We want a bench machine for chemists who purify reaction mixtures on disposable silica columns and still do much of it by hand. It should blend up to four solvents, push them through the column, watch what comes out by UV absorbance and evaporative light scattering, and put the fractions into test tubes unattended. Plan on 1,000 a year. It's a middle-priced instrument, so cost matters, but not at the expense of solvent resistance. Expect hexane, acetone, acetonitrile, alcohols and dichloromethane.

The columns are rated for 20.7 bar and we want to use all of it, with steady flow up to 250 mL/min. They're 120 to 330 mm long over their ends and up to 70 mm across, with a plain male Luer tip below and a female Luer lock on top (ISO 80369-7). Changing one should need no tools and no more than 60 N of hand force. Dry samples come in 25 g cartridges with a 26.7 mm bore, at the same pressure. We need room for at least 120 tubes of 18 x 150 mm, in racks that come out for washing.

Bench space is tight: 500 mm of width over everything, a 750 mm deep bench including the hoses behind, and a body no higher than 750 mm. Four 4 L solvent bottles, 200 N together, have to live within that width. Two people must be able to lift the machine, so 40 kg at most. The 12 inch touch screen should tilt at least 10 degrees and stay put under a 5 N touch anywhere on it. A spill or a leaking joint mustn't reach the electronics. It plugs into 100 to 240 V with a normal C13 cord, takes lab gas at 4.1 to 4.8 bar, and uses 1/8 inch tubing with 1/4-28 fittings.

## Design

## What the column and the flow demand

Three loads follow from 20.7 bar (2.07 N/mm²):

- On a Luer mouth of 4.29 mm: 2.07 x 14.5 mm² = 30 N, which lifts the column's plain lower tip out of its socket.
- In a 26.7 mm cartridge: 2.07 x 560 mm² = 1,160 N between plunger and cartridge.
- On the pump pistons, whatever bore I choose.

Bottles, racks, column and wet parts must share 500 mm of width, with the electronics kept dry.

## Choices weighed

| Question | Option | Verdict |
|---|---|---|
| Pumping | One syringe, 19 bore x 60 stroke | Flow stops for 3.4 s at every refill |
| | Small fast piston, 0.5 mL a stroke | 500 strokes/min; a 5% solvent share lasts 3 ms of a 60 ms intake, too short for a valve |
| | **Two syringes by turns** | One delivers while the other refills; a 5% share lasts 170 ms |
| Holding the column | Loose lines pushed on by hand | Nothing holds the lower tip against 30 N |
| | Screw clamp, 8 mm lead | About 26 turns to cover the column lengths |
| | **Sprung carriage on rods** | One lift covers the whole range of lengths |
| Filling tubes | Moving racks | 220 wide plus 193 travel, beside an 82 mm column bay: 495 mm, and over 500 with the lines outside the case |
| | **Moving nozzle over still racks** | The racks take only their own 220 mm |
| Bottles | Beside the machine | Even in single file, 160 mm bottles beside a 360 mm case make 520 mm |
| | **On top, in a drained tray** | No extra width: two by two, they take 320 of its 353 mm |

## Wet tower, dry deck

A narrow tower on the left holds pumps, mixer, flow cell and splitter, over drain holes in the base. The column stands in front of it. The racks fill the bay to the right. A wall behind them shields the power supply, and its folded top carries the collector arm. Drive board, lamp and spectrometer sit on a deck above. The tray, the rack bed, a drip tray under the light-scattering detector and the pumps' seal drains all lead to one rear hose.

## Two syringes that hand over

A 19 mm bore has 283.5 mm², so a 60 mm stroke gives 17 mL. At 250 mL/min the piston moves at 14.7 mm/s and a stroke lasts 4.1 s. The motor is rated 0.4 N m at 530 rpm. With a 2 mm lead that refills in 3.4 s, leaving 0.7 s for the handover.

Pressure gives 587 N, or 640 N with seal friction. Torque is 640 x 2 / (2π x 0.9) = 226 N mm. Four inlet solenoids on one gallery make the blend by their timing.

## A clamp that presses harder than the solvent lifts

The injection valve rides on a steel carriage, in ball bushes on two 8 mm rods. Its weight and two springs press 35 N on the column, against 30 N of lift. The relief valve opens at 24 bar, when the lift is 34.7 N, so the margin is thin. More spring would make the clamp heavier to raise, so a one-way lock on a guide rod must keep the carriage from rising until a lever frees it, while the springs still follow the column down. Its grip, its play before it bites, and room for it and its lever have to be worked out, and the lever's drag counts towards the 60 N.

Let go at the top, the clamp falls with about 42 N x 0.28 m = 12 J. Two 55 mm rubber buffers catch it, with an estimated peak of 1.3 kN. The rods therefore stand on a 3 mm channel welded to tower and base.

The valve is a taper plug in a PTFE liner. A spring seats it and follows wear. Three settings, 60 degrees apart, send solvent through the cartridge, straight to the column, or to waste.

The cartridge's ears turn into a groove in its cap. A sprung latch holds the plunger rod there against the 1,160 N.

## Seeing strong and invisible compounds

Concentrated fractions would saturate a long light path, so two quartz rods face each other across 0.1 mm. For compounds that don't absorb, a metering pump takes a small share of the stream to the nebuliser, heated tube and laser. With the nebuliser, gas line, drain line and leads undone, the rest slides out through the rear panel.

## Reaching every tube

Two racks of 5 x 14 holes at 20.4 mm pitch hold 140 tubes. The nozzle needs 192.6 x 265.2 mm and has 198 x 271 mm. Its tip passes 13.5 mm above the rims.

## A screen that stays

Two bought friction hinges of 1.2 N m hold the screen. At full tilt its weight, an estimated 0.97 kg, takes 504 N mm of their 2,400. The lower edge of the display is 167 mm from the axis, so a touch there must exceed 1,896 / 167 = 11 N to move it.

## Pieces and processes at 1,000 a year

| Pieces | Material | Process and what it asks |
|---|---|---|
| Panels, tower, deck, brackets | Aluminium 5052-H32, mostly 2 mm | Laser and brake, no dedicated tools; spot welds, then powder coat. 5.4 kg/m² against 11.8 for 1.5 mm steel |
| Tray, fascia, foot, racks, bed | PP | Injection moulding for ribs, spigots and bosses; draft, even walls, 3 degrees where mould halves shut |
| Screen case, bezel, arm cap | ABS | Injection moulding; they carry no solvent, but drips and wet gloves reach them, and acetone and dichloromethane dissolve ABS, so a resistant plastic must replace it |
| Barrels, fittings, spray chamber | Stainless 316 | Turning; the pump bores are honed last |
| Valve body, manifold, mixer, flow cell | Stainless 316 | Sawn bar, drilled and tapped |
| Pistons; seals and valve liner | ETFE; PTFE | Turning |
| Drive nuts | Phosphor bronze | Milling, guide bores and thread in one set-up |
| Tie rods, carriage | Stainless 303 | Sawn bar, then drilled |

Motors with ball screws, rails, belts, guide rods, ball bushes, solenoids, check valves, optics, hinges, display, computer and supply are bought.

## Order of assembly

1. Press in the clinch nuts and weld the chassis.
2. Fit fascia, rails, arm and belts.
3. Fit the column seat with its line, then lower the foot over it.
4. Fit the clamp, with its valve already built.
5. Bolt in the finished pumps and the mixer.
6. Fit supply, board and UV detector; wire and plumb them.
7. Add the screen, close the left and rear panels, then slide in the computer and light-scattering modules, connecting each.
8. Add tray, bed, racks and cartridge cap; test for leaks, earth and flow.

## Check against the brief

The model that follows doesn't yet have the rod lock, the fall damper, the splash covers, the vapour sensor's hood, the sealed motors and sensors, the resistant plastic in place of ABS, the way to free the column's tip or the deeper or overflow-drained top tray that I call for; all of them hold up its release.

| Target | Verdict |
|---|---|
| Body height 750 mm | Met: 660 to the tray rim; the bottles and the raised clamp with its line stand higher |
| Width 500 mm | Met: about 420 from the cap's line to the screen's overhang; the case is 360 |
| 750 mm bench | Met: about 605 with the screen tilted and hoses behind |
| 40 kg | To be tested on the scales |
| 250 mL/min, steady | Speed and torque met; ripple at handover, and low-boiling solvents flashing on the refill stroke, to be tested; the suction loss at 300 mL/min must first be worked out for dichloromethane, which boils at about half an atmosphere at 20 C |
| 20.7 bar | By calculation the clamp has only 5 N to spare; clamp and joints to be leak-tested |
| Columns 120 to 330 mm, 70 mm across | Met: 101 to 369 long, 80 across |
| Clamp force 60 N | Lift met without the rod lock and the fall damper: 36 rising to 49 N; the drag of both and the extra pull to free a wedged lower tip are to be tested. By calculation that pull is 20 N, so a 330 mm column misses with 47 + 20 = 67 N, before its own weight; a way to free the tip ahead of the lift, without tools, must be worked out |
| Cartridge at 20.7 bar | Seal and latch to be proof-tested |
| 120 tubes | Met: 140, in two racks that slide out for washing |
| Bottles, 200 N | To be tested for creep; under load the tray's ribs come down on the tower wall |
| Tilt 10 degrees, 5 N touch | Met by calculation: 15 degrees, 11 N |
| Spills kept off electronics | Board, computer and supply stand apart from the pumps, but the light-scattering detector shares the board's deck, with a drip tray only under its wet joints; pump motors and some sensors share the wet tower. Board, lamp, spectrometer and computer need splash covers that shed a leak to the drains, at some cost in cooling. Covers would foul the pumps' drive nuts, so the tower's motors and home sensors must be types sealed against solvent, and its vapour sensor needs a hood with open sides; all to be tested with water and for heat. The top tray holds only 1.5 L below its front lip (1,290 cm² x 12 mm), so a broken 4 L bottle would run over the screen; it must be deepened or get a wide overflow to the drains |
| Mains, gas and tube connections | Met by the C14 inlet, a 100 to 240 V supply, a 7 bar gas valve and 1/4-28 ports |
| UV and light scattering | Sensitivity to be tested |
| Solvent resistance | Wetted parts are 316, PTFE, ETFE, FFKM, ceramic and quartz; soak test due |
| Middle price | Not costed |

Two more weak spots remain, and I accept only the second. A clamp let go at the top can pinch a hand, since nothing slows it before the buffers; it must get a one-way damper that brakes the fall and leaves the lift free, its size and its room in the tower still to be worked out. The rack bed's floor is flat, so the last film of a spill must be wiped out.

design.py (build123d, millimetres) builds the pieces and their assembly, and ends with product, the parts list, where each made piece names the folder of its shop programs. Its other words: bodies: what moves as one, the first standing still; joins: how the copies of a body hold; joints: a tree, each at 0 in the pose drawn; stops: copies that meet at the end of a range; couples: gears, screws, belts and cables; springs: their two ends; cables: drawn only; order: each copy with the way it comes from, and how far; show: about six seconds of the product at work; in_place: wound, tied or threaded where it sits; carries: the load of its use; yearly: how many are made in a year; spec: the ratings, loads, sizes and flows of such a product. Part 1 of 4:

FILE: design.py
"""Automated flash chromatography system with UV and light-scattering detectors."""

from math import cos, radians, sin, tan

from build123d import *


# Sheet and mouldings
T, BEND_R = 2, 2
B = T + BEND_R
FLANGE = 22
WALL, DRAFT = 2.5, 0.7
SHUT_OFF = 3  # the lean of edges where a mould's halves meet
PITCH = {3: 0.5, 4: 0.7, 5: 0.8, 6: 1, 6.35: 0.907, 8: 1.25, 10: 1, 12: 1, 14: 1, 16: 1.5, 20: 1, 30: 1.5}
CLEAR = {3: 3.4, 4: 4.5, 5: 5.5}
CLINCH = {3: 4.2, 4: 5.4}
INSERT_D = 5  # hole for an M4 heat-set insert
SPIGOT_L, HOSE_D = 10, 10  # of the spill drains

# Case
SIDE, BACK, TOP = 180, 430, 614
UNDER, SKIRT_R, BASE_Z, BASE_X = 8, 16, 12, 163
FASCIA_Y, BASE_Y, LEDGE_Z, LEDGE_W = 10, 16, 98, 18
TOWER_X, TOWER_Y = -98, 83
BAY_Y, BAY_TOP, BROW_Z, DECK_Z, FRONT_Y = 350, 295, 365, 384, 50
LEAN = 7  # of the front panel, the screen and the arm's end
SLOT_W, SLOT_Z = 14, (118, 566)
TRAY_Y, TRAY_FLOOR, TRAY_LIP, TRAY_EAR, TRAY_TOP, TRAY_WALL = 51, 630, 642, 651, 660, 3.5
RIB_T, RIB_DEPTH = 2.2, 18  # of the tray's cross ribs, which come down on the tower under load
USB_X, USB_W, USB_H = 138, 20, 12
FOOT_Y, FOOT_Z, SPLASH_Z = 5, 29, 116
SCREEN_X, SCREEN_V, SCREEN_W, SCREEN_H, SCREEN_T, SCREEN_GAP = 64, 121, 300, 204, 28, 16
VIEW_W, VIEW_H, BEZEL_T, HINGE_V, HINGE_X, TILT = 261, 163, 3, 207, 74, 15
RIM_Z = SCREEN_T - BEZEL_T

# Racks for 18 x 150 tubes, and their bed
RACK_X, RACK_Y, RACK_Z = (-18, 93), 170, 97
RACK_W, RACK_L, RACK_H, KEEL_W, KEEL_L = 109, 318, 117, 101, 314
KEEL_H, SEAM_Z, WINDOW_Z, WINDOW_L, DECK_T = 17, 31, 101, 286, 3
TUBE_HOLE, TUBE_PITCH, COLUMNS, ROWS = 18.4, 20.4, 5, 14
HANDLE_W, HANDLE_Z, HANDLE_OUT, HANDLE_H = 84, 98, 14, 19
TAG_D, TAG_T, TAG_Y, RAMP = 25, 3, 75, (12, 3)
BED_Z, WELL_Z, GUIDE_Z, GUIDE_Y, GUIDE_X, BEARER_Y = 94, 88, 108, (32, 329), (-85, 168), 250
READER_W, TAB_W = 24, 22

# Fraction collector; rails are MGN12, belts GT2 on 16 teeth, motors NEMA 17
ARM_X = RACK_X[0] - (COLUMNS - 1) / 2 * TUBE_PITCH
NOZZLE_Y = RACK_Y + (ROWS - 1) / 2 * TUBE_PITCH
BED_X = sum(RACK_X) / 2
ARM_Z, ARM_TOP, ARM_Y = 297, 353, 4
BEAM_W, BEAM_T, BEAM_Z, BEAM_Y = 50, 8, 341, (5, 423)
RAIL_Y, X_STOPS, Y_STOPS, POST_D, POST_H = 366, 120.5, 157, 8, 13.5
RUNNER_L, RUNNER_W, RUNNER_H, RUNNER_THREAD, STEPPER_THREAD = 35, 27, 13, 3.5, 4.5
X_BELT_Y, X_MOTOR_X, X_IDLER_X, Y_MOTOR_Y, TENSION, SHELF_W = 393, 152, -86, 401, 3, 72
BELT_R, BELT_T, BELT_W, BELT_H, BELT_TURN = 4.4, 1.4, 6, 18, 32
MOUNT_H, SLIDE_H, DIVERTER_H = BEAM_Z - BAY_TOP - RUNNER_H, 13, 17
JAW_W, JAW_H, JAW_L, TROUGH_W, LOOP_X, LOOP_Y, SENSOR_W, SENSOR_L = 4.4, 9, 14, 18, -19.5, (315, 355), 8, 20

# Column clamp and injection valve
COLUMN_X, COLUMN_Y, VALVE_Z, LIFT = -138, 36, 162, 280
VALVE_W, VALVE_H, VALVE_NOSE, VALVE_L, POST_Y = 12, 32, 11, 57, 40
INLET_Y, FEED_Y, VALVE_STEP, PIN_Y, PIN_D, PIN_L = 13.5, 27, 60, -6, 2.5, 12
LINER_D, LINER_Y, CONE_D, CONE_Y, CONE_TAPER = 10.4, (-9.5, 30.5), 7.3, -3.5, 1 / 20
SHOULDER_Y, WASHER_D, WASHER_T, SPINDLE_D, TANG_T, TANG_Y, TANG_PLAY = 36.5, 10, 1.5, 6.5, 3, (59.5, 66), 1.5
COUPLING_D, COUPLING_Y, VALVE_SHAFT = 13, (TANG_Y[0] + TANG_PLAY, 78.5), (6, 12)
ROTOR_SPRING_L = VALVE_L - WASHER_T - SHOULDER_Y
CARRIAGE_W, CARRIAGE_T, CARRIAGE_H, GUIDE_D, GUIDE_SPAN, BALL_BUSH = 70, 24, 60, 8, 51, (15, 24)
GUIDE_Y0, BRACKET_Z, ROOF_Z = COLUMN_Y + VALVE_L + CARRIAGE_T / 2, 74, 612
BRACKET_T, BRACKET_R, BUFFER_D, BUFFER_L = 3, 4, 18, 55
SPRING_L = ROOF_Z - T - VALVE_Z - CARRIAGE_H / 2
RING_Z, RING_T, RING_D = 252, 4, (52, 60)
PORT_D, PORT_CORE, PORT_THREAD, PORT_DEPTH, BORE = 6.35, 5.5, 6, 8, 2  # 1/4-28 flat-bottom port
LUER_TIP, LUER_MOUTH, LUER_TAPER, LUER_L = 3.96, 4.29, 0.06, 9  # ISO 80369-7 Luer
WEDGE = (LUER_MOUTH - LUER_TIP + 0.03) / LUER_TAPER  # the tapers seat 0.03 tight
OUTLET_L, SEAT_Z, HUB_L, TIP_L, TUBE_D, TUBE_SEAT, TUBE_GRIP = 21, 36, 17, 19, 3.2, 3.12, 6
HUB_Z, TIP_Z = VALVE_Z - VALVE_H / 2 - OUTLET_L + WEDGE, SEAT_Z - WEDGE
BYPASS_L = HUB_Z - HUB_L - TIP_Z - TIP_L + 2 * TUBE_GRIP

# Sample cartridge cap
CAP_X, CAP_Y, CAP_TURN, CAP_D, CAP_H, LID_T = -158, 41, -30, 54, 24, 4
CAP_RECESS, EAR_GROOVE, EAR_W = (31, 10), (40, 4.5, 8), 14
STEM_D, STEM_L, STEM_BORE, NOTCH_D, NOTCH_W, NOTCH_PITCH, NOTCHES = 10, 107, 3, 7.5, 2.6, 4.5, 22
LATCH_T, LATCH_W, LATCH_EYE, LATCH_LEG, LATCH_PUSH, LATCH_SPRING_Z, LATCH_SPRING_L = 2, 19, 10.6, 16, 5, 15, 18
PISTON_D, PISTON_H, UNION_L = 26, 7, 26
GLAND, GLAND_MOUTH, GLAND_ANGLE, STEM_LAND = (8.2, 3.3), 9, 20, 1.2  # the stem's O-rings seal behind a lead-in
CUP_WALL, CUP_HEEL, CUP_RING, CUP_H, CUP_NOSE = 2.4, 2, 3.6, 5.2, 6  # cup seals of the cap and the pumps
CARTRIDGE_BORE = 26.7  # of a 25 g cartridge, as of a 60 mL syringe
CAP_Z = RING_Z + RING_T
CAP_TOP, LATCH_TOP = CAP_Z + CAP_H + LID_T, CAP_H - 0.25

# Syringe pumps on NEMA 23 motors with 8 x 2 ball screws
PUMP_X, PUMP_Y, PUMP_Z = -135, (213, 290), 80
PUMP_BORE, STROKE, OVERRUN, LEAD, NEMA23, PLATE_W, PLATE_T, TIE_D = 19, 60, 2, 2, 47.14, 70, 10, 8
NUT_W, NUT_H, BALL_NUT_D, BALL_NUT_Z, RAM_L, CHECK_L = 22, 26, 16, (-7, 9, 17), 93, 22
BARREL_L, BARREL_D, CHAMBER_Z, WIPER = 106, 36, (22, 94), (24, 3)
TIE_L = NUT_H + STROKE + 2 * OVERRUN
SCREW_L = TIE_L + 2

# Detectors, plumbing and electrics
ELSD_X, ELSD_Z, OPTICS_W, OPTICS_L, DRIFT_L, NECK_L, SPRAY_D, SPRAY_L = 30, 527, 36, 44, 140, 12, 36, 56
SPRAY_Y = BACK - OPTICS_L - DRIFT_L - NECK_L - SPRAY_L
WINDOW_DEPTH, WINDOW_T, SQUEEZED = 7, 1.5, 1.2  # a 1.5 cord is squeezed to 1.2
DRIP_W, DRIP_Y, DRIP_H, STAND_Z = 70, (135, 252), 14, DECK_Z + 10
FAN_X, FAN_Z, IO_X, IO_Z = -20, 545, 3, 445
MANIFOLD_W, MANIFOLD_L, GALLERY_Y, MIXER_W, MIXER_H, CELL_W, CELL_H, LIGHT_PATH = 24, 92, 10.5, 30, 56, 30, 20, 0.1
BOARD_W, BOARD_L, BOARD_T = 160, 124, 1.6

UP, DOWN, LEFT, RIGHT, FORE, AFT = (0, 0, 1), (0, 0, -1), (-1, 0, 0), (1, 0, 0), (0, -1, 0), (0, 1, 0)
CUT, HERE, FLIP = Mode.SUBTRACT, [Location()], Rot(180, 0, 0)


def at(x, y, z, way=UP):
    """A place whose z axis points along way."""
    return Plane((x, y, z), x_dir=AFT if way[0] else RIGHT, z_dir=way).location


def grid(dx, dy, z=0):
    return [Pos(x * dx / 2, y * dy / 2, z) for x in (-1, 1) for y in (-1, 1)]


def on(frames, places):
    return [frame * place for frame in frames for place in places]


def behind(places, depth):
    return on(places, [Pos(0, 0, -depth) * FLIP])


# Where the units stand
FRONT = Pos(0, FRONT_Y, DECK_Z) * Rot(90 - LEAN, 0, 0)
SCREEN = FRONT * Pos(SCREEN_X, SCREEN_V, SCREEN_GAP)
HINGES = [FRONT * Pos(SCREEN_X + x, HINGE_V, SCREEN_GAP / 2) for x in (-HINGE_X, HINGE_X)]
RACKS = [Pos(x, RACK_Y, RACK_Z) for x in RACK_X]
BEAM = Pos(ARM_X, 0, BEAM_Z)
MOUNT = Pos(ARM_X, RAIL_Y, BAY_TOP + RUNNER_H)
SLIDE = Pos(ARM_X, NOZZLE_Y, BEAM_Z - RUNNER_H)
X_RAIL, Y_RAIL = Pos(BED_X, RAIL_Y, BAY_TOP) * Rot(0, 0, 90), Pos(0, RACK_Y, 0) * FLIP
VALVE = Pos(COLUMN_X, COLUMN_Y, VALVE_Z)
CARRIAGE = Pos(COLUMN_X, GUIDE_Y0, VALVE_Z)
GUIDES = [Pos(COLUMN_X + x * GUIDE_SPAN / 2, GUIDE_Y0, BRACKET_Z) for x in (-1, 1)]
STOP_ROD = Pos(COLUMN_X, GUIDE_Y0, ROOF_Z - T)
ROD_SCREWS = [*on(GUIDES, [Pos(0, 0, ROOF_Z - BRACKET_Z), *behind(HERE, BRACKET_T)]), STOP_ROD * Pos(0, 0, T)]
BALL_BUSHES = [Pos(x * GUIDE_SPAN / 2, 0, z) for x in (-1, 1) for z in (-CARRIAGE_H / 2, CARRIAGE_H / 2 - BALL_BUSH[1])]
STEPPERS = [at(X_MOTOR_X, X_BELT_Y, BAY_TOP - T), BEAM * at(0, Y_MOTOR_Y, BEAM_T, DOWN)]
VALVE_MOTOR = CARRIAGE * at(0, CARRIAGE_T / 2, 0, FORE)
PULLEYS = [STEPPERS[0] * Pos(0, 0, T + BELT_H), STEPPERS[1] * Pos(0, 0, BEAM_T + BELT_H)]
X_POSTS = [at(X_IDLER_X, X_BELT_Y, BAY_TOP), *[at(BED_X + x, RAIL_Y, BAY_TOP) for x in (-X_STOPS, X_STOPS)]]
Y_POSTS = [at(0, RACK_Y + y, 0, DOWN) for y in (-Y_STOPS, Y_STOPS)]
IDLERS = on([X_POSTS[0], BEAM * Y_POSTS[0]], [Pos(0, 0, BELT_H)])
X_JAW, Y_JAW = Pos(0, X_BELT_Y - RAIL_Y - BELT_R - BELT_T / 2) * Rot(0, 0, 90) * FLIP, Pos(BELT_R + BELT_T / 2, 0)
BEAM_CLIPS, DECK_CLIP = [at(LOOP_X, RACK_Y, 0, DOWN), Pos(0, LOOP_Y[1], BEAM_T) * Rot(0, 0, 90)], at(35, LOOP_Y[0], DECK_Z - T, DOWN) * Rot(0, 0, 90)
CAP = Pos(CAP_X, CAP_Y, CAP_Z) * Rot(0, 0, CAP_TURN)
PUMPS = [Pos(PUMP_X, y, PUMP_Z) for y in PUMP_Y]
NUTS = [pump * Pos(0, 0, PLATE_T + OVERRUN + rise) * Rot(0, 0, 45) for pump, rise in zip(PUMPS, (0, STROKE))]
BARRELS = on(PUMPS, [Pos(0, 0, PLATE_T + TIE_L)])
PUMP_HOME = Rot(0, 0, 45) * Pos(17, (NUT_W + SENSOR_W) / 2 + 0.5, PLATE_T) * Rot(0, 0, 90)  # home sensors stand 0.5 beside bronze, 1 beside steel
X_HOME, Y_HOME = Pos(-74, RAIL_Y + (RUNNER_W + SENSOR_W) / 2 + 1, BAY_TOP) * Rot(0, 0, -90), at((RUNNER_W + SENSOR_W) / 2 + 1, 320, 0, DOWN)
HOMES = [*on(PUMPS, [PUMP_HOME]), X_HOME, BEAM * Y_HOME]
MANIFOLD, MIXER = Pos(-135, BACK, 265), Pos(TOWER_X - T - MIXER_W / 2, 390, 78)
CELL, SPLITTER, SPLIT_PUMP = [at(TOWER_X - T, y, z, LEFT) for y, z in ((365, 490), (385, 425), (400, 555))]  # in the drained tower, apart from the electronics
LAMP, SPECTROMETER, AIR_PUMP, GAS_VALVE = [Pos(x, y, DECK_Z) for x, y in ((-45, 145), (-45, 225), (125, 145), (125, 220))]
BOARD, COMPUTER, LEVELS = Pos(85, 322, DECK_Z - T + 8), Pos(IO_X, BACK - 52, IO_Z + 8), at(-66, BACK - T, 527, FORE)
SUPPLY, MAINS = at(45, BAY_Y + 8, 200.5, AFT), at(120, BACK, 70, AFT)
EARTHS, BOND = [at(60, 400, BASE_Z - T), at(60, BACK, 70, FORE), at(-150, 172, BASE_Z - T)], at(0, CARRIAGE_T / 2, 26, AFT)
OPTICS, SPRAY, FAN = Pos(ELSD_X, BACK, ELSD_Z), at(ELSD_X, SPRAY_Y, ELSD_Z, AFT), at(FAN_X, BACK + T, FAN_Z, AFT)
BUTTON, SIDE_GRIP, USB = at(SIDE, 45, 69, RIGHT), at(-SIDE, 283, 340, LEFT), Pos(USB_X, TRAY_Y + 5, TOP + 4)
BULKHEADS = [at(-SIDE, 135, 588, LEFT), at(65, BACK + T, 569, AFT)]
CLIP = at(-SIDE, 97, 460, LEFT)
BUSHES = {  # in the tower's wall, the sill, the bay wall, the rear panel and the front panel
    **{name: at(TOWER_X, y, z, RIGHT) for name, y, z in (("power", 400, 190), ("arm", LOOP_Y[0], 366), ("drip", 245, 362), ("valves", 200, 430),
                                                         ("motors", 290, 430), ("signals", 330, 430), ("optics", 300, 540))},
    "bed": at(TOWER_X + T, 330, 45, RIGHT), "bay": at(110, BAY_Y, 50, FORE), "lines": at(-135, BACK, 170, AFT), "drain": at(-135, BACK, 45, AFT),
    "screen": FRONT * Pos(SCREEN_X, 170, 0),
}
TRAY_DRAIN, DRIP_DRAIN, BED_DRAIN = Pos(-160, 408, TRAY_FLOOR - TRAY_WALL), Pos(ELSD_X - 24, 241, DECK_Z), Pos(RACK_X[0], 315, WELL_Z - WALL)

# Ports, on their own pieces
VALVE_PORTS = [at(0, y, way[2] * VALVE_H / 2, way) for y, way in ((0, DOWN), (0, UP), (FEED_Y, UP), (INLET_Y, UP), (FEED_Y, DOWN))]  # column, cartridge, cap, mixer, waste
VALVE_AXIS, VALVE_PIN = at(0, 0, 0, AFT), at(0, PIN_Y, -VALVE_H / 2, DOWN)
BARREL_PORTS, BARREL_DRAIN = [at(0, y, BARREL_L) for y in (-8, 8)], at(-BARREL_D / 2, 0, 15, LEFT)
SEATS = [at(0, 0, z, FORE) for z in (-30, -10, 10, 30)]
MANIFOLD_PORTS = [*behind(SEATS, MANIFOLD_W), *[at(way[0] * MANIFOLD_W / 2, GALLERY_Y, 0, way) for way in (LEFT, RIGHT)]]
GALLERY_ENDS = [at(0, GALLERY_Y, way[2] * MANIFOLD_L / 2, way) for way in (UP, DOWN)]
MIXER_PORTS = [*[at(0, -MIXER_W / 2, z, FORE) for z in (14, 30)], at(-MIXER_W / 2, 0, 40, LEFT), at(0, 0, 0, DOWN), at(-MIXER_W / 2, 0, 16, LEFT)]  # pumps, outlet, air, relief
CELL_PORTS = [at(way[0] * CELL_W / 2, way[1] * CELL_W / 2, CELL_H / 2, way) for way in (LEFT, RIGHT, FORE, AFT)]
OPTICS_PORTS = [at(way[0] * OPTICS_W / 2, -OPTICS_L / 2, way[2] * OPTICS_W / 2, way) for way in (LEFT, RIGHT, UP)]
SPRAY_HOLES = [at(0, SPRAY_D / 2, 28, AFT), at(0, -SPRAY_D / 2, 36, FORE)]
SEAT, SEAT_PORT = Pos(COLUMN_X, COLUMN_Y, BASE_Z), at(0, 10, 8, AFT)
CHECKS = [*on(BARRELS, BARREL_PORTS), MIXER * MIXER_PORTS[3]]  # inlets and outlets by turns; the last lets purge air in
TUBE_NUTS = [CAP * at(0, 0, CAP_H + LID_T + UNION_L), SEAT * SEAT_PORT, *on([MANIFOLD], MANIFOLD_PORTS), *on([MIXER], MIXER_PORTS[:3]),
             *on(CHECKS, [Pos(0, 0, CHECK_L)]), *on([CELL], CELL_PORTS[:2])]

# Screws, each at the face under its head
FEET = [Pos(x, y, BASE_Z - T) for x in (-143, 143) for y in (65, 400)]
TRAY_SCREWS = [at(way[0] * SIDE, y, 604, way) for way in (LEFT, RIGHT) for y in (173, 403)]
TRAY_INSERTS = on(TRAY_SCREWS, [Pos(0, 0, -T)])
LEFT_SCREWS = [at(-SIDE, 97, z, LEFT) for z in (45, 283, 597)]
UNDER_SCREWS = [at(-152, y, UNDER, DOWN) for y in (130, 360)]
REAR_SCREWS = [at(x, BACK, z, AFT) for x, z in [(x, z) for x in (-168, -86, 168) for z in (60, 260, 590)] + [(40, 24), (110, 396), (-86, 558)]]
ELSD_SCREWS = [at(x, BACK + T, z, AFT) for x in (-58, 98) for z in (501, 600)]
IO_SCREWS = [at(IO_X + x, BACK + T, IO_Z + 36, AFT) for x in (-66, 66)]
FASCIA_SCREWS = [at(x, BASE_Y + T, z, AFT) for x in (-50, 132) for z in (40, 75)]
FOOT_SCREWS = [at(COLUMN_X + x, TOWER_Y - 3, 80, FORE) for x in (-24, 24)]
USB_SCREWS = [USB * at(x, 12, 0, DOWN) for x in (-15, 15)]
BEZEL_SCREWS = on(grid(282, 140), [FLIP])
LEAF_HOLES = [Pos(x, -20, 0) for x in (-12, 12)]
HINGE_SCREWS = on(on(HINGES, LEAF_HOLES), [at(0, 0, -SCREEN_GAP / 2 - T, DOWN)])
SCREEN_SCREWS = on(on(HINGES, LEAF_HOLES), [at(0, 0, SCREEN_GAP / 2 + WALL)])
RAIL_HOLES = [Pos(0, y, 4.5) for y in (-87.5, -62.5, -12.5, 12.5, 62.5, 87.5)]
RUNNER_HOLES, STEPPER_HOLES = grid(20, 15), grid(31, 31)
MOUNT_SCREWS = on([Rot(0, 0, 90) * Pos(0, 0, 7)], RUNNER_HOLES)
BEAM_SCREWS = [at(x, RAIL_Y, BEAM_T) for x in (-12.5, 12.5)]
COVER_SCREWS = [at(way[0] * (BEAM_W / 2 + T), y, BEAM_T / 2, way) for way in (LEFT, RIGHT) for y in (118, 300)]
DIVERTER_HOLES = [at(0, y, -SLIDE_H, DOWN) for y in (-7.5, 7.5)]
X_GRIP, Y_GRIP = at(0, X_JAW.position.Y + JAW_W / 2 + 4, BELT_H - RUNNER_H, AFT), Y_JAW * at(JAW_W / 2 + 6, 0, RUNNER_H - BELT_H, RIGHT)
VALVE_SCREWS = [at(0, VALVE_L, z, AFT) for z in (-12, 12)]
COUPLING_SCREW, EAR_STOP = at(COUPLING_D / 2, 0, 74, RIGHT), at(-16.3, -EAR_W / 2 - 1.6, 0, DOWN)
LID_SCREWS = [Pos(0, y, CAP_H + LID_T) for y in (-14.5, 14.5)]
TIES = grid(NEMA23, NEMA23)
EDGE_HOLES = [at(PLATE_W / 2, y, PLATE_T / 2, RIGHT) for y in (-12, 12)]
PUMP_SCREWS = on(on(PUMPS, EDGE_HOLES), [Pos(0, 0, 2 * T)]) + on(on(BARRELS, EDGE_HOLES), [Pos(0, 0, T)])
MIXER_HOLES = [at(MIXER_W / 2, y, z, RIGHT) for y, z in ((-10, 6), (10, 42))]
MANIFOLD_HOLES, LEVEL_HOLES = on([at(0, 0, 0, FORE)], grid(18, 40)), [at(-5, y, 0, DOWN) for y in (-4, 4)]
CELL_HOLES, LAMP_HOLES = [at(s, s, 0, DOWN) for s in (-10, 10)], [at(s, s, 0, DOWN) for s in (-20, 20)]
STAND_SCREWS = [at(ELSD_X + x, SPRAY_Y - 16, STAND_Z + T) for x in (-14, 14)]
DECK_SCREWS = on([*on([GAS_VALVE], CELL_HOLES), *on([LAMP, SPECTROMETER, AIR_PUMP], LAMP_HOLES)], [Pos(0, 0, T)])
WALL_SCREWS = on([*on([CELL, SPLIT_PUMP], CELL_HOLES), SPLITTER * FLIP], [Pos(0, 0, T)])
MANIFOLD_SCREWS, LEVEL_SCREWS = [on(on([unit], holes), [Pos(0, 0, T)]) for unit, holes in ((MANIFOLD, MANIFOLD_HOLES), (LEVELS, LEVEL_HOLES))]
BOARD_HOLES = [*grid(BOARD_W - 10, BOARD_L - 10), Pos(0, 54), Pos(-4, -30)]
COMPUTER_HOLES, SUPPLY_HOLES, FAN_HOLES = grid(126, 76), grid(215, 115), grid(50, 50)
MAINS_SCREWS = [MAINS * Pos(x, 0, 3) for x in (-31, 31)]
STANDOFFS = {sheet: on([unit * Pos(0, 0, -8)], holes) for sheet, unit, holes in (
    ("Deck", BOARD, BOARD_HOLES), ("Computer tray", COMPUTER, COMPUTER_HOLES), ("Bay wall", SUPPLY, SUPPLY_HOLES))}
PLUGS = {  # connectors on the drive board: x, y, angle, pins
    **{name: (x, 54, 0, pins) for name, x, pins in (("supply", -60, 2), ("pump A", -36, 4), ("pump B", -12, 4), ("x motor", 12, 4), ("y motor", 36, 4), ("valve motor", 60, 4))},
    **{name: (x, -55, 0, pins) for name, x, pins in (("inlets", -54, 8), ("diverter", -32, 2), ("air pump", -21, 2), ("light", -10, 2), ("fan", 1, 2), ("lamp", 12, 2),
                                                     ("heater", 27, 4), ("button", 43, 2), ("computer", 58, 4))},
    **{name: (-73, y, 90, pins) for name, y, pins in (("pressure", -44, 3), ("optics", -28, 6), ("tower vapour", -12, 3), ("home A", 0, 3), ("home B", 12, 3), ("levels", 26, 4))},
    **{name: (75, y, 90, pins) for name, y, pins in (("gas valve", -43, 2), ("encoder", -32, 3), ("optics heater", -21, 2), ("home x", -10, 3), ("split pump", 1, 2),
                                                     ("home y", 12, 3), ("deck vapour", 24, 3))},
}


# Features that many pieces share
def block(x0, x1, y0, y1, z0, z1, mode=Mode.ADD):
    with Locations(((x0 + x1) / 2, (y0 + y1) / 2, (z0 + z1) / 2)):
        Box(abs(x1 - x0), abs(y1 - y0), abs(z1 - z0), mode=mode)


def boss(places, d, z0, z1, mode=Mode.ADD):
    with Locations(*on(places, [Pos(0, 0, (z0 + z1) / 2)])):
        Cylinder(d / 2, abs(z1 - z0), mode=mode)


def drill(places, d, depth, point=False):
    boss(places, d, -depth, 0, CUT)
    if point:
        with Locations(*behind(places, depth)):
            Cone(d / 2, 0, d / 2 / tan(radians(70)), align=(Align.CENTER, Align.CENTER, Align.MIN), mode=CUT)


def tap(places, d, depth):
    """A blind thread over its pilot hole."""
    drill(places, d, depth)
    drill(places, d - PITCH[d], depth + 3 * PITCH[d], point=True)


def port(places, bore, reach):
    """A 1/4-28 flat-bottom port and the passage under it."""
    drill(places, PORT_D, PORT_THREAD)
    drill(places, PORT_CORE, PORT_DEPTH)
    drill(places, bore, reach)


def flats(across, z0, z1):
    for x in (-1, 1):
        block(x * across / 2, x * 30, -30, 30, z0, z1, CUT)


def spigot(place, floor):
    """A moulded hose spigot under a floor."""
    boss([place], 4.6, 0, floor, CUT)
    with Locations(place):
        Cone(3.7, 4, SPIGOT_L, align=(Align.CENTER, Align.CENTER, Align.MAX))
        Cone(2.45, 2.3, SPIGOT_L, align=(Align.CENTER, Align.CENTER, Align.MAX), mode=CUT)


def motor_slots(place, depth):
    """A NEMA 17 seat that slides along its x axis, to tension the belt."""
    with BuildSketch(place) as slots:
        SlotCenterToCenter(TENSION, 22.5)
        with Locations(*STEPPER_HOLES):
            SlotCenterToCenter(TENSION, CLEAR[3])
    extrude(slots.sketch, depth, mode=CUT)


def prism(plane, corners, amount, taper=0, mode=Mode.ADD):
    """Extrudes an outline; a corner's third number is its radius."""
    with BuildSketch(plane) as outline:
        Polygon(*[corner[:2] for corner in corners], align=None)
        for x, y, r in [corner for corner in corners if len(corner) == 3 and corner[2]]:
            fillet(outline.vertices().sort_by_distance((x, y, 0))[0], r)
    return extrude(outline.sketch, amount, taper=taper, mode=mode)


def oblong(x0, x1, y0, y1, r=0):
    return [(x0, y0, r), (x1, y0, r), (x1, y1, r), (x0, y1, r)]


def centred(w, h, r=0):
    return oblong(-w / 2, w / 2, -h / 2, h / 2, r)


def pad(corners, z0, z1, mode=Mode.ADD, taper=DRAFT):
    """A drafted prism that narrows from z0 to z1."""
    way = 1 if z1 > z0 else -1
    return prism(Plane((0, 0, z0), RIGHT, (0, 0, way)), [(c[0], way * c[1], *c[2:]) for c in corners], abs(z1 - z0), taper, mode)


def hollow(corners, z0, z1):
    """A drafted pocket from z0 to a rounded floor at z1."""
    with BuildPart() as pocket:
        pad(corners, z0, z1)
        fillet(pocket.faces().sort_by(Axis.Z)[-1 if z1 > z0 else 0].edges(), 1)
    add(pocket.part, mode=CUT)


def screw_bosses(places, height, depth):
    """Moulded bosses that end at the places, with drafted pilot holes for the tapping screws."""
    with Locations(*places):
        Cone(3.3 + height / 70, 3.3, height, align=(Align.CENTER, Align.CENTER, Align.MAX))
        Cone(1.4 - depth / 100, 1.4, depth, align=(Align.CENTER, Align.CENTER, Align.MAX), mode=CUT)


def turned(profile, mode=Mode.ADD):
    """Revolves a list of (diameter, z) about the z axis."""
    with BuildSketch(Plane.XZ) as section:
        Polygon((0, profile[0][1]), *[(d / 2, z) for d, z in profile], (0, profile[-1][1]), align=None)
    revolve(section.sketch, Axis.Z, mode=mode)


def flange(start, end, out, up, height=FLANGE, r=BEND_R, angle=90, t=T):
    """Bends a flange toward up on the edge from start to end of the sheet's outer face."""
    plane = Plane(start, out, Vector(out).cross(Vector(up)))
    with BuildSketch(plane) as section:
        with Locations((0, r + t)):
            Circle(r + t)
            Circle(r, mode=CUT)
            spokes = [Vector(0, -3 * (r + t)).rotate(Axis.Z, a) for a in (0, angle / 2, angle)]
            Polygon((0, 0), *[(v.X, v.Y) for v in spokes], align=None, mode=Mode.INTERSECT)
        with Locations(Pos(0, r + t) * Rot(0, 0, angle) * Pos(0, -r - t)):
            Rectangle(height - r - t, t, align=Align.MIN)
    run = Vector(end) - Vector(start)
    extrude(section.sketch, run.length, dir=run.normalized())


def stud(d, length, z=0, way=-1):
    """The profile of a thread from its tip to its shoulder at z, with chamfer and relief."""
    core, relief = round(d - 1.3 * PITCH[d], 1), max(1.5, 1.6 * PITCH[d])
    steps = [(core, length), (d, length - (d - core) / 2), (d, round(relief, 1)), (core, round(relief, 1)), (core, 0)]
    return [(dia, z + way * along) for dia, along in steps]


PORT_STUD = [(5, -PORT_DEPTH), (5, -5.5), *stud(PORT_D, 6, 0.5)[1:]]


def luer_socket(z):
    turned([(LUER_MOUTH - LUER_TAPER * LUER_L, z - LUER_L), (LUER_MOUTH, z)], CUT)


def luer_lugs(z):
    """Leaves two lugs of a collar that ends at z."""
    with BuildPart(mode=CUT):
        block(-4, 4, -4, 4, z - 1, z)
        block(-4, 4, -1.6, 1.6, z - 1, z, CUT)
        boss(HERE, 6.5, z - 1, z, CUT)


def cup_seat(bore, z, way=1):
    """The profile of a piston's nose from its shoulder at z: one ridge keeps the cup seal, the next its O-ring."""
    d = bore - 2 * CUP_WALL
    ridges = [(d + rise, along) for z0, z1 in ((CUP_HEEL, CUP_RING - 1.3), (CUP_RING + 1.3, CUP_H)) for rise, along in ((0, z0), (0.55, z0), (0.55, z1), (0, z1))]
    return [(dia, z + way * along) for dia, along in [(d, 0), *ridges[:-1], (d - 0.6, CUP_NOSE)]]


# The case: bent sheet, in the machine's own coordinates, but for the front panel, which lies in its own
def side_sheet(way, outline, front):
    """A side panel with its rounded lower edge and its rear flange."""
    x = way * SIDE
    prism(Plane.YZ.offset(x), [(front, UNDER + SKIRT_R), (BACK - T - B, UNDER + SKIRT_R), (BACK - T - B, TOP), *outline], -way * T)
    flange((x, front, UNDER + SKIRT_R), (x, BACK - T - B, UNDER + SKIRT_R), DOWN, (-way, 0, 0), 40, SKIRT_R - T)
    flange((x, BACK - T - B, 30), (x, BACK - T - B, TOP), AFT, (-way, 0, 0))
    drill(TRAY_SCREWS, CLEAR[4], T)
    drill(REAR_SCREWS, CLINCH[4], 2 * T)
    drill(FEET, 28, T)


def make_right_panel():
    with BuildPart() as part:
        edge = LEDGE_Z - 6
        side_sheet(1, [(FRONT_Y + (TOP - DECK_Z) * tan(radians(LEAN)), TOP), (FRONT_Y, DECK_Z), (FRONT_Y, BROW_Z, 4),
                       (BAY_Y - 1, BROW_Z, 10), (BAY_Y - 1, edge), (FASCIA_Y, edge)], FASCIA_Y)
        flange((SIDE, FASCIA_Y, edge), (SIDE, BAY_Y - 4, edge), UP, LEFT, LEDGE_W, 4)
        drill([BUTTON], 16, T)
        drill([at(SIDE, 399, 496, RIGHT)], 4, T)
    return part.part


def make_left_panel():
    with BuildPart() as part:
        side_sheet(-1, [(TOWER_Y + 1, TOP)], TOWER_Y + 1)
        drill([*LEFT_SCREWS, CLIP, *UNDER_SCREWS], CLEAR[4], T)
        drill(BULKHEADS[:1], 12.2, T)
        prism(Plane(SIDE_GRIP), centred(88, 30, 3), -T, mode=CUT)
    return part.part


def make_base():
    with BuildPart() as part:
        block(-BASE_X, BASE_X, BASE_Y + B, BACK - T - B, BASE_Z - T, BASE_Z)
        flange((-74, BASE_Y + B, BASE_Z - T), (158, BASE_Y + B, BASE_Z - T), FORE, UP, BED_Z - WALL - BASE_Z + T)
        flange((-70, BACK - T - B, BASE_Z - T), (150, BACK - T - B, BASE_Z - T), AFT, UP, 24)
        drill(FASCIA_SCREWS, 4, T)
        drill(UNDER_SCREWS + REAR_SCREWS, CLINCH[4], 2 * T)
        drill([SEAT], CLEAR[5], T)
        boss(EARTHS[::2], 4, 0, T, CUT)
        drill([Pos(x, y, BASE_Z) for x, y in ((-135, 365), (-135, 150), (-50, 385), (40, 120), (40, 300))], 8, T)  # drains
        drill(on(GUIDES[1:], [Pos(0, 0, BASE_Z - BRACKET_Z)]), 12, T)  # for the key to the inner guide rod's screw
    return part.part


def make_tower():
    with BuildPart() as part:
        block(TOWER_X - T, TOWER_X, TOWER_Y + B, BACK - T - B, BASE_Z, ROOF_Z - B)
        flange((TOWER_X, TOWER_Y + B, FOOT_Z), (TOWER_X, TOWER_Y + B, ROOF_Z - B), FORE, LEFT, TOWER_X + SIDE - T - B)
        block(-SIDE + T + B, TOWER_X - B, TOWER_Y, TOWER_Y + T, ROOF_Z - B, TOP)
        flange((-SIDE + T + B, TOWER_Y, FOOT_Z), (-SIDE + T + B, TOWER_Y, TOP), LEFT, AFT, 24)
        flange((TOWER_X, GUIDE_Y0 - 14, ROOF_Z - B), (TOWER_X, GUIDE_Y0 + 14, ROOF_Z - B), UP, LEFT, 75)
        flange((TOWER_X - T, BACK - T - B, 40), (TOWER_X - T, BACK - T - B, ROOF_Z - B), AFT, RIGHT, 24)
        prism(Plane.XZ.offset(-TOWER_Y), oblong(COLUMN_X - SLOT_W / 2, COLUMN_X + SLOT_W / 2, *SLOT_Z, 3), -T, mode=CUT)
        drill([*LEFT_SCREWS, CLIP, *REAR_SCREWS], CLINCH[4], 2 * T)
        drill(FOOT_SCREWS, CLINCH[4], 3 + T)
        drill(PUMP_SCREWS + on(on([MIXER], MIXER_HOLES), [Pos(0, 0, T)]), CLEAR[4], 2 * T)
        drill(ROD_SCREWS, CLEAR[5], T)
        drill(WALL_SCREWS, CLEAR[3], T)
        drill(BUSHES.values(), 22, 2 * T)
        drill([BUSHES["bed"]], 23, 2 * T)
        drill([at(TOWER_X, 100, 248, RIGHT)], 4, T)
    return part.part


def make_sill():
    with BuildPart() as part:
        block(TOWER_X, TOWER_X + T, FASCIA_Y, BAY_Y - 2, BASE_Z + B, LEDGE_Z - B)
        flange((TOWER_X, FASCIA_Y, LEDGE_Z - B), (TOWER_X, BAY_Y - 2, LEDGE_Z - B), UP, RIGHT, LEDGE_W)
        flange((TOWER_X, BASE_Y + 6, BASE_Z + B), (TOWER_X, BAY_Y - 2, BASE_Z + B), DOWN, RIGHT)
        drill(PUMP_SCREWS[:4], CLEAR[4], T)
        drill([BUSHES["bed"]], 22, T)
    return part.part


def make_bay_wall():
    with BuildPart() as part:
        x0, x1, z0, z1, rear = TOWER_X + B, SIDE - T - B, BASE_Z + B, BAY_TOP - B, BAY_Y + SHELF_W - B
        block(x0, x1, BAY_Y, BAY_Y + T, z0, z1)
        flange((x0, BAY_Y, z1), (x1, BAY_Y, z1), UP, AFT, rear - BAY_Y)
        flange((x0, rear, BAY_TOP), (x1, rear, BAY_TOP), AFT, DOWN)  # stiffens the shelf under the arm
        for x, way in ((x0, LEFT), (x1, RIGHT)):
            flange((x, BAY_Y + 32, BAY_TOP), (x, rear - 4, BAY_TOP), way, DOWN)
        flange((x0 + 3, BAY_Y, z0), (BASE_X - 3, BAY_Y, z0), DOWN, AFT)
        flange((x0, BAY_Y, 26), (x0, BAY_Y, z1 - 3), LEFT, AFT)
        flange((x1, BAY_Y, 26), (x1, BAY_Y, z1 - 3), RIGHT, AFT)
        drill([*on([X_RAIL], RAIL_HOLES), X_HOME], CLINCH[3], 7)
        drill(X_POSTS, CLINCH[4], T)
        motor_slots(STEPPERS[0], T)
        boss(STANDOFFS["Bay wall"], CLINCH[3], 0, T, CUT)
        drill([BUSHES["bay"]], 22, T)
    return part.part


def make_deck():
    with BuildPart() as part:
        x0, x1, z = TOWER_X + B, SIDE - T - B, DECK_Z - T
        y0 = (FRONT * Pos(0, 0, -T - B)).position.Y + (z + B - (FRONT * Pos(0, 0, -T - B)).position.Z) * tan(radians(LEAN))
        block(x0, x1, y0, BACK - T - B, z, DECK_Z)
        flange((x0 + 3, y0, z), (x1 - 3, y0, z), FORE, UP, angle=90 + LEAN)
        flange((-70, BACK - T - B, z), (150, BACK - T - B, z), AFT, UP, 24)
        flange((x0, 105, z), (x0, 420, z), LEFT, UP)
        flange((x1, 105, z), (x1, 420, z), RIGHT, UP)
        drill(REAR_SCREWS, CLINCH[4], 2 * T)
        drill(STAND_SCREWS, CLINCH[4], STAND_Z - DECK_Z + 2 * T)
        drill([DRIP_DRAIN], HOSE_D + 2, T)
        drill([DECK_CLIP], CLEAR[4], T)
        drill(DECK_SCREWS, CLEAR[3], T)
        boss(STANDOFFS["Deck"], CLINCH[3], 0, T, CUT)
    return part.part


def make_front_panel():
    with BuildPart() as part:
        x0, x1, length = TOWER_X + B, SIDE - T - B, 230
        block(x0, x1, 0, length, -T, 0)
        flange((x0, 0, 0), (x0, length, 0), LEFT, DOWN, 45)
        flange((x1, 0, 0), (x1, length, 0), RIGHT, DOWN, 45)
        drill(on([FRONT.inverse()], HINGE_SCREWS), CLEAR[4], T)
        drill([FRONT.inverse() * BUSHES["screen"]], 22, T)
    return part.part


def make_rear_panel():
    with BuildPart() as part:
        face = Plane.XZ.offset(-BACK)
        prism(face, [(-SIDE + 1, BASE_Z, 14), (SIDE - 1, BASE_Z, 14), (SIDE - 1, TOP), (-SIDE + 1, TOP)], T)
        prism(face, oblong(-50, 88, 497, 590, 3), T, mode=CUT)
        prism(face, oblong(IO_X - 73, IO_X + 73, IO_Z - 1, IO_Z + 28, 1), T, mode=CUT)
        prism(Plane(MAINS), centred(47.5, 28, 1), -T, mode=CUT)
        for x in range(-40, 121, 20):  # air inlets
            prism(face, oblong(x - 2.5, x + 2.5, 412, 434, 2), T, mode=CUT)
            prism(face, oblong(x - 2.5, x + 2.5, 150, 240, 2), T, mode=CUT)
        drill(REAR_SCREWS, CLEAR[4], T)
        drill(ELSD_SCREWS + IO_SCREWS, CLINCH[4], 2 * T)
        drill(MAINS_SCREWS, CLINCH[3], 3 + T)
        boss(on([MANIFOLD], SEATS), 17.5, 0, T, CUT)
        drill(MANIFOLD_SCREWS + LEVEL_SCREWS, CLEAR[3], T)
        drill([BUSHES["lines"], BUSHES["drain"]], 22, T)
        boss(EARTHS[1:2], 4, 0, T, CUT)
    return part.part


def make_elsd_plate():
    with BuildPart() as part:
        prism(Plane.XZ.offset(-BACK), oblong(-65, 105, 494, TOP - 1, 3), -T)
        drill([*ELSD_SCREWS], CLEAR[4], T)
        drill([FAN], 57, T)
        drill(on([FAN], FAN_HOLES), CLINCH[4], T)
        drill([OPTICS * at(0, T, 0, AFT)], 16.5, T)
        drill(BULKHEADS[1:], 12.2, T)
        drill([at(52, BACK + T, 587, AFT)], 4, T)
    return part.part


IO_SOCKETS = [(-62, 7, 7), (-46, 16, 14), (-14, 15, 16), (5, 15, 16), (34, 31, 13)]  # audio, RJ45, USB-A, USB-A, VGA: x, width, height


def make_computer_tray():
    with BuildPart() as part:
        prism(Plane.XZ.offset(-BACK), [(IO_X - 78, IO_Z + B), (IO_X + 78, IO_Z + B), (IO_X + 78, IO_Z + 44, 3), (IO_X - 78, IO_Z + 44, 3)], -T)
        flange((IO_X - 71, BACK + T, IO_Z + B), (IO_X + 71, BACK + T, IO_Z + B), DOWN, FORE, 104)
        for x, w, h in IO_SOCKETS:
            block(IO_X + x - w / 2, IO_X + x + w / 2, BACK, BACK + T, IO_Z + 10, IO_Z + 10 + h, CUT)
        drill(IO_SCREWS, CLEAR[4], T)
        boss(STANDOFFS["Computer tray"], CLINCH[3], 0, T, CUT)
    return part.part


def make_guide_bracket():  # a channel that takes the clamp's fall: its lip is on the tower's front, its rear flange stands on the base
    with BuildPart() as part:
        bend = BRACKET_T + BRACKET_R
        x0, x1, y0, y1 = 7 - SIDE, TOWER_X - T - B, TOWER_Y + T + bend, GUIDE_Y0 + 13
        block(x0, x1, y0, y1, BRACKET_Z - BRACKET_T, BRACKET_Z)
        for y, way, height in ((y0, FORE, FLANGE + BRACKET_T), (y1, AFT, BRACKET_Z - BASE_Z)):
            flange((x0, y, BRACKET_Z), (x1, y, BRACKET_Z), way, DOWN, height, BRACKET_R, t=BRACKET_T)
        for left, right in ((x0, x0 + 4), (COLUMN_X - 8, COLUMN_X + 8)):  # clear of the left panel and the outlet line
            block(left, right, y1, y1 + bend, BASE_Z, BASE_Z + 18, CUT)
        drill(GUIDES, CLEAR[5], BRACKET_T)
    return part.part


def make_bed_bearer():  # its tab holds the tag reader flat under the racks' tags, between the antennas
    with BuildPart() as part:
        x0, x1, z0, z1 = -45, 120, BASE_Z + B, WELL_Z - WALL - B
        block(x0, x1, BEARER_Y, BEARER_Y + T, z0, z1)
        flange((x0, BEARER_Y, z0), (x1, BEARER_Y, z0), DOWN, AFT)
        left, right = BED_X - TAB_W / 2, BED_X + TAB_W / 2
        for start, end in ((x0, left - T), (right + T, x1)):
            flange((start, BEARER_Y, z1), (end, BEARER_Y, z1), UP, AFT, 14)
        flange((left, BEARER_Y + T, z1), (right, BEARER_Y + T, z1), UP, FORE, READER_W + B)
        for x in (left - T, right):  # reliefs
            block(x, x + T, BEARER_Y, BEARER_Y + T, z1 - T, z1, CUT)
    return part.part


def make_elsd_stand():
    with BuildPart() as part:
        prism(Plane.XZ.offset(-SPRAY_Y), [(ELSD_X - 24, STAND_Z + B), (ELSD_X + 24, STAND_Z + B), (ELSD_X + 24, ELSD_Z + 20, 8), (ELSD_X - 24, ELSD_Z + 20, 8)], T)
        flange((ELSD_X - 24, SPRAY_Y, STAND_Z + B), (ELSD_X + 24, SPRAY_Y, STAND_Z + B), DOWN, FORE, 26)
        drill([SPRAY], 12.5, T)
        drill(STAND_SCREWS, CLEAR[4], T)
    return part.part


# Mouldings
USB_NOTCH = oblong(USB_X - USB_W / 2, USB_X + USB_W / 2, TRAY_Y - 3, TRAY_Y + 6)


def tray_outline(inset):
    x, step, r = SIDE - inset, TOWER_X - T + inset, 5 - inset
    return [(-x, TOWER_Y - 2 + inset, r), (step, TOWER_Y - 2 + inset, 1 + inset), (step, TRAY_Y + inset, r), (x, TRAY_Y + inset, r), (x, BACK - inset, r), (-x, BACK - inset, r)]


def make_tray():
    with BuildPart() as part:
        under = TRAY_FLOOR - TRAY_WALL
        pad(tray_outline(0), TOP, TRAY_TOP)
        hollow(tray_outline(TRAY_WALL), TRAY_TOP, TRAY_FLOOR)
        hollow(tray_outline(TRAY_WALL), TOP, under)
        for x0, x1, y in ((-SIDE, TOWER_X - 20, TOWER_Y - 2), (TOWER_X - 20, SIDE, TRAY_Y)):
            prism(Plane.YZ.offset(x0), [(y, TRAY_EAR), (y + 5, TRAY_EAR), (y + 48, TRAY_TOP), (y, TRAY_TOP)], x1 - x0, mode=CUT)
        pad(oblong(-SIDE + 13, SIDE - 19, TRAY_Y - 5, TOWER_Y + 15), TRAY_TOP, TRAY_LIP, CUT, 3)
        pad(USB_NOTCH, TOP, TOP + USB_H, CUT, 3)
        for x in range(-120, 121, 60):  # ribs
            pad(oblong(x - RIB_T / 2, x + RIB_T / 2, TOWER_Y + 7, BACK - 2), under, TOP + 2)
        for y in range(140, 381, 60):
            for x, z in ((SIDE - 2, TOP + 2), (SIDE - T - B, under - RIB_DEPTH)):
                pad(oblong(-x, x, y - RIB_T / 2, y + RIB_T / 2), under, z)
        for screw in TRAY_SCREWS:
            x, y = screw.position.X / SIDE * (SIDE - T - 2.25), screw.position.Y
            tab = oblong(x - 2.25, x + 2.25, y - 9, y + 9)
            pad(tab, TOP, TOP - 18)
            pad(tab, TOP, under, taper=-DRAFT)
        screw_bosses(on(USB_SCREWS, [Pos(0, 0, -2)]), under - USB.position.Z - 2, 8.2)
        spigot(TRAY_DRAIN, TRAY_WALL)
        drill(TRAY_SCREWS, INSERT_D, 8)
    return part.part


def drip_outline(inset):
    return oblong(ELSD_X - DRIP_W / 2 + inset, ELSD_X + DRIP_W / 2 - inset, DRIP_Y[0] + inset, DRIP_Y[1] - inset, 6 - inset)


def make_drip_tray():  # under the nebuliser's and the spray chamber's joints
    with BuildPart() as part:
        pad(drip_outline(0), DECK_Z + DRIP_H, DECK_Z)
        hollow(drip_outline(WALL), DECK_Z + DRIP_H, DECK_Z + WALL)
        with Locations(*on(STAND_SCREWS, [Pos(0, 0, -T)])):
            Cone(4.7, 4.5, STAND_Z - DECK_Z, align=(Align.CENTER, Align.CENTER, Align.MAX))
        drill(STAND_SCREWS, CLEAR[4], STAND_Z - DECK_Z + T)
        spigot(DRIP_DRAIN, WALL)
    return part.part


def fascia_outline(inset):
    x0, x1, low, high, lip = TOWER_X + inset, SIDE + 1 - inset, UNDER - 3 + inset, LEDGE_Z + 2 - inset, BED_Z + 1 - inset
    ears = [(162 + inset, high, 4 - inset), (156 + inset, lip, 4), (-73 - inset, lip, 4), (-79 - inset, high, 4 - inset)]
    return [(x0, low, 17 - inset), (x1, low, 17 - inset), (x1, high, 7 - inset), *ears, (x0, high, 7 - inset)]


def make_fascia():
    with BuildPart() as part:
        pad(fascia_outline(0), 0, FASCIA_Y)
        fillet(part.faces().sort_by(Axis.Z)[-1].edges(), 3)
        hollow(fascia_outline(WALL), 0, FASCIA_Y - WALL)
        pad(oblong(-88, 171, 11, 37, 8), FASCIA_Y, FASCIA_Y - 0.4, CUT)
        screw_bosses([at(s.position.X, s.position.Z, FASCIA_Y - BASE_Y, DOWN) for s in FASCIA_SCREWS], BASE_Y - WALL, BASE_Y - WALL)
    return part.part


FOOT_L, FOOT_OPENING = TOWER_Y - FOOT_Y, oblong(-BASE_X - 4.5, TOWER_X + 5, 0, BASE_Z + 4)  # clears the base
SEAT_HOLE, SEAT_HOLE_D = at(COLUMN_X, FOOT_Z, TOWER_Y - COLUMN_Y, AFT), 24.5

def foot_outline(inset):
    x0, x1 = -SIDE + inset, TOWER_X - 0.2 - inset
    return [(x0, UNDER + inset, SKIRT_R - inset), (x1, UNDER + inset), (x1, FOOT_Z - inset), (x0, FOOT_Z - inset, 4 - inset)]


def make_column_foot():
    with BuildPart() as part:
        pad(foot_outline(0), 0, FOOT_L)
        prism(Plane.XY, oblong(-SIDE + 2, TOWER_X - 2, FOOT_Z - WALL, SPLASH_Z, 3), 3)
        pad(foot_outline(WALL), 0, FOOT_L - WALL, CUT)
        pad(FOOT_OPENING, 0, FOOT_L - WALL, CUT, SHUT_OFF)
        drill([Pos(screw.position.X, screw.position.Z, 3) for screw in FOOT_SCREWS], CLEAR[4], 3)
        drill([SEAT_HOLE], SEAT_HOLE_D, 5)
    return part.part


LANE = KEEL_W / 2 + 0.4
RIDGES = [(GUIDE_X[0], RACK_X[0] - LANE, *GUIDE_Y, GUIDE_Z), (RACK_X[0] + LANE, RACK_X[1] - LANE, *GUIDE_Y, GUIDE_Z), (RACK_X[1] + LANE, GUIDE_X[1], *GUIDE_Y, GUIDE_Z),
          (RACK_X[0] - 35, RACK_X[1] + 35, RACK_Y + KEEL_L / 2 - 0.2, RACK_Y + KEEL_L / 2 + 10, GUIDE_Z - 3)]
STEPS = [(x0, x1, GUIDE_Y[0] - 6, GUIDE_Y[1] - 6, RACK_Z) for x0, x1 in ((RACK_X[0] - LANE - 6, RACK_X[0] - LANE + 10), (BED_X - 15, BED_X + 15), (RACK_X[1] + LANE - 10, RACK_X[1] + LANE + 6))]
BED_EDGES = (TOWER_X + LEDGE_W + 0.5, SIDE - LEDGE_W - 0.5)
BED_RELIEFS = [oblong(x0, x1, 0, BAY_Y + 10) for x0, x1 in ((TOWER_X - 30, BED_EDGES[0] + 0.5), (BED_EDGES[1] - 0.5, SIDE + 30))]


def well_outline(inset):
    return oblong(BED_EDGES[0] + inset, BED_EDGES[1] - inset, BASE_Y + T + 0.5 + inset, BAY_Y - 3.5 - inset)


def make_rack_bed():  # a rimmed well that catches spills
    with BuildPart() as part:
        rim, under, front = BED_Z - WALL, WELL_Z - WALL, STEPS[0][2]
        block(*BED_EDGES, FASCIA_Y + 0.5, BAY_Y - 0.5, rim, BED_Z)
        pad(well_outline(0), rim, under)
        pad(well_outline(WALL), BED_Z, WELL_Z, CUT)
        for x0, x1, y0, y1, z in RIDGES + STEPS:
            pad(oblong(x0, x1, y0, y1), under, z)
        for x0, x1, y0, y1, z in RIDGES + STEPS:
            pad(oblong(x0 + WALL, x1 - WALL, y0 + WALL, y1 - WALL), under, z - WALL, CUT)
        for relief in BED_RELIEFS:
            pad(relief, under, LEDGE_Z, CUT, SHUT_OFF)
        prism(Plane.YZ.offset(-SIDE), [(front, RACK_Z - 2), (front + 4, RACK_Z), (front, RACK_Z)], 2 * SIDE, mode=CUT)  # ramps for the racks
        spigot(BED_DRAIN, WALL)
    return part.part


KNEE_Z = WINDOW_Z - 18
KNEE_Y = WINDOW_L / 2 - (KNEE_Z - SEAM_Z) * tan(radians(SHUT_OFF))  # the window's ends lean
RACK_WINDOW = [(-WINDOW_L / 2, SEAM_Z), (WINDOW_L / 2, SEAM_Z), (KNEE_Y, KNEE_Z), (WINDOW_L / 2 - 12, WINDOW_Z, 5), (12 - WINDOW_L / 2, WINDOW_Z, 5), (-KNEE_Y, KNEE_Z)]


def tube_holes(z):
    with Locations((0, 0, z)), GridLocations(TUBE_PITCH, TUBE_PITCH, COLUMNS, ROWS):
        CounterSinkHole(TUBE_HOLE / 2, TUBE_HOLE / 2 + 0.3, DECK_T, 60)


def make_rack_top():
    with BuildPart() as part:
        pad(centred(RACK_W, RACK_L, 5), SEAM_Z, RACK_H)
        fillet(part.faces().sort_by(Axis.Z)[-1].edges(), 2.5)
        hollow(centred(RACK_W - 2 * WALL, RACK_L - 2 * WALL, 5 - WALL), SEAM_Z, RACK_H - DECK_T)
        prism(Plane.YZ.offset(-RACK_W), RACK_WINDOW, 2 * RACK_W, mode=CUT)
        tube_holes(RACK_H)
        with BuildPart(mode=CUT):  # seam behind the last row
            block(-RACK_W, RACK_W, WINDOW_L / 2 + 3, WINDOW_L / 2 + 4, SEAM_Z, RACK_H)
            pad(centred(RACK_W - 0.8, RACK_L), SEAM_Z, RACK_H - 0.4, CUT)
        prism(Plane(RACK_FACE * at(0, 0, 0, FORE)), oblong(-40, 40, -56, -35, 1), -0.2, mode=CUT)
    return part.part


def make_rack_shelf():
    with BuildPart() as part:
        prism(Plane.XY, centred(RACK_W - 2 * WALL - 0.8, RACK_L - 2 * WALL - 0.8, 3), DECK_T)
        tube_holes(DECK_T)
    return part.part


def make_rack_base():  # one floor for all tubes, on a hollow keel
    with BuildPart() as part:
        floor, rear = KEEL_H + WALL, KEEL_L / 2
        pad(centred(RACK_W, RACK_L, 5), SEAM_Z, KEEL_H)
        pad(centred(KEEL_W, KEEL_L, 4), KEEL_H, 0)
        pad(centred(RACK_W - 2 * WALL, RACK_L - 2 * WALL, 5 - WALL), SEAM_Z, floor, CUT)
        pad(centred(RACK_W + 10, WINDOW_L), SEAM_Z, floor, CUT, 3)
        pad(centred(KEEL_W - 4.4, KEEL_L - 4.4, 1.8), 0, KEEL_H, CUT)
        prism(Plane.YZ.offset(-RACK_W), [(rear - RAMP[0], 0), (rear, 0), (rear, RAMP[1])], 2 * RACK_W, mode=CUT)
        boss([Pos(0, TAG_Y)], TAG_D + 3.4, KEEL_H - 2, KEEL_H)  # a rim for the tag
        boss([Pos(0, TAG_Y)], TAG_D + 0.4, KEEL_H - 2, KEEL_H, CUT)
        for rib in grid(60, KEEL_L - 20):  # they carry the shelf
            x, y = rib.position.X, rib.position.Y
            pad(oblong(x - 1, x + 1, y - 4, y + 4), floor, SEAM_Z)
    return part.part


RACK_FACE = Pos(0, -RACK_L / 2, SEAM_Z) * Rot(-DRAFT, 0, 0) * Pos(0, 0, HANDLE_Z - SEAM_Z)
HANDLE_DROP = 8


def make_rack_handle():
    with BuildPart() as part:
        pad(oblong(-HANDLE_W / 2, HANDLE_W / 2, -HANDLE_OUT, 0), 0, -HANDLE_H)
        side = Plane.YZ.offset(-HANDLE_W)
        prism(side, [(1, 0), (0, 0), (-HANDLE_OUT, -HANDLE_DROP), (-HANDLE_OUT, -HANDLE_DROP - 3), (-2, -HANDLE_H), (1, -HANDLE_H)], 2 * HANDLE_W, mode=Mode.INTERSECT)
        with BuildPart(mode=CUT):
            pad(oblong(2 - HANDLE_W / 2, HANDLE_W / 2 - 2, -HANDLE_OUT - 2, -2), -HANDLE_H, 0)
            prism(side, [(0, -3), (-2 * HANDLE_OUT, -3 - 2 * HANDLE_DROP), (-2 * HANDLE_OUT, 1), (0, 1)], 2 * HANDLE_W, mode=CUT)
    return part.part
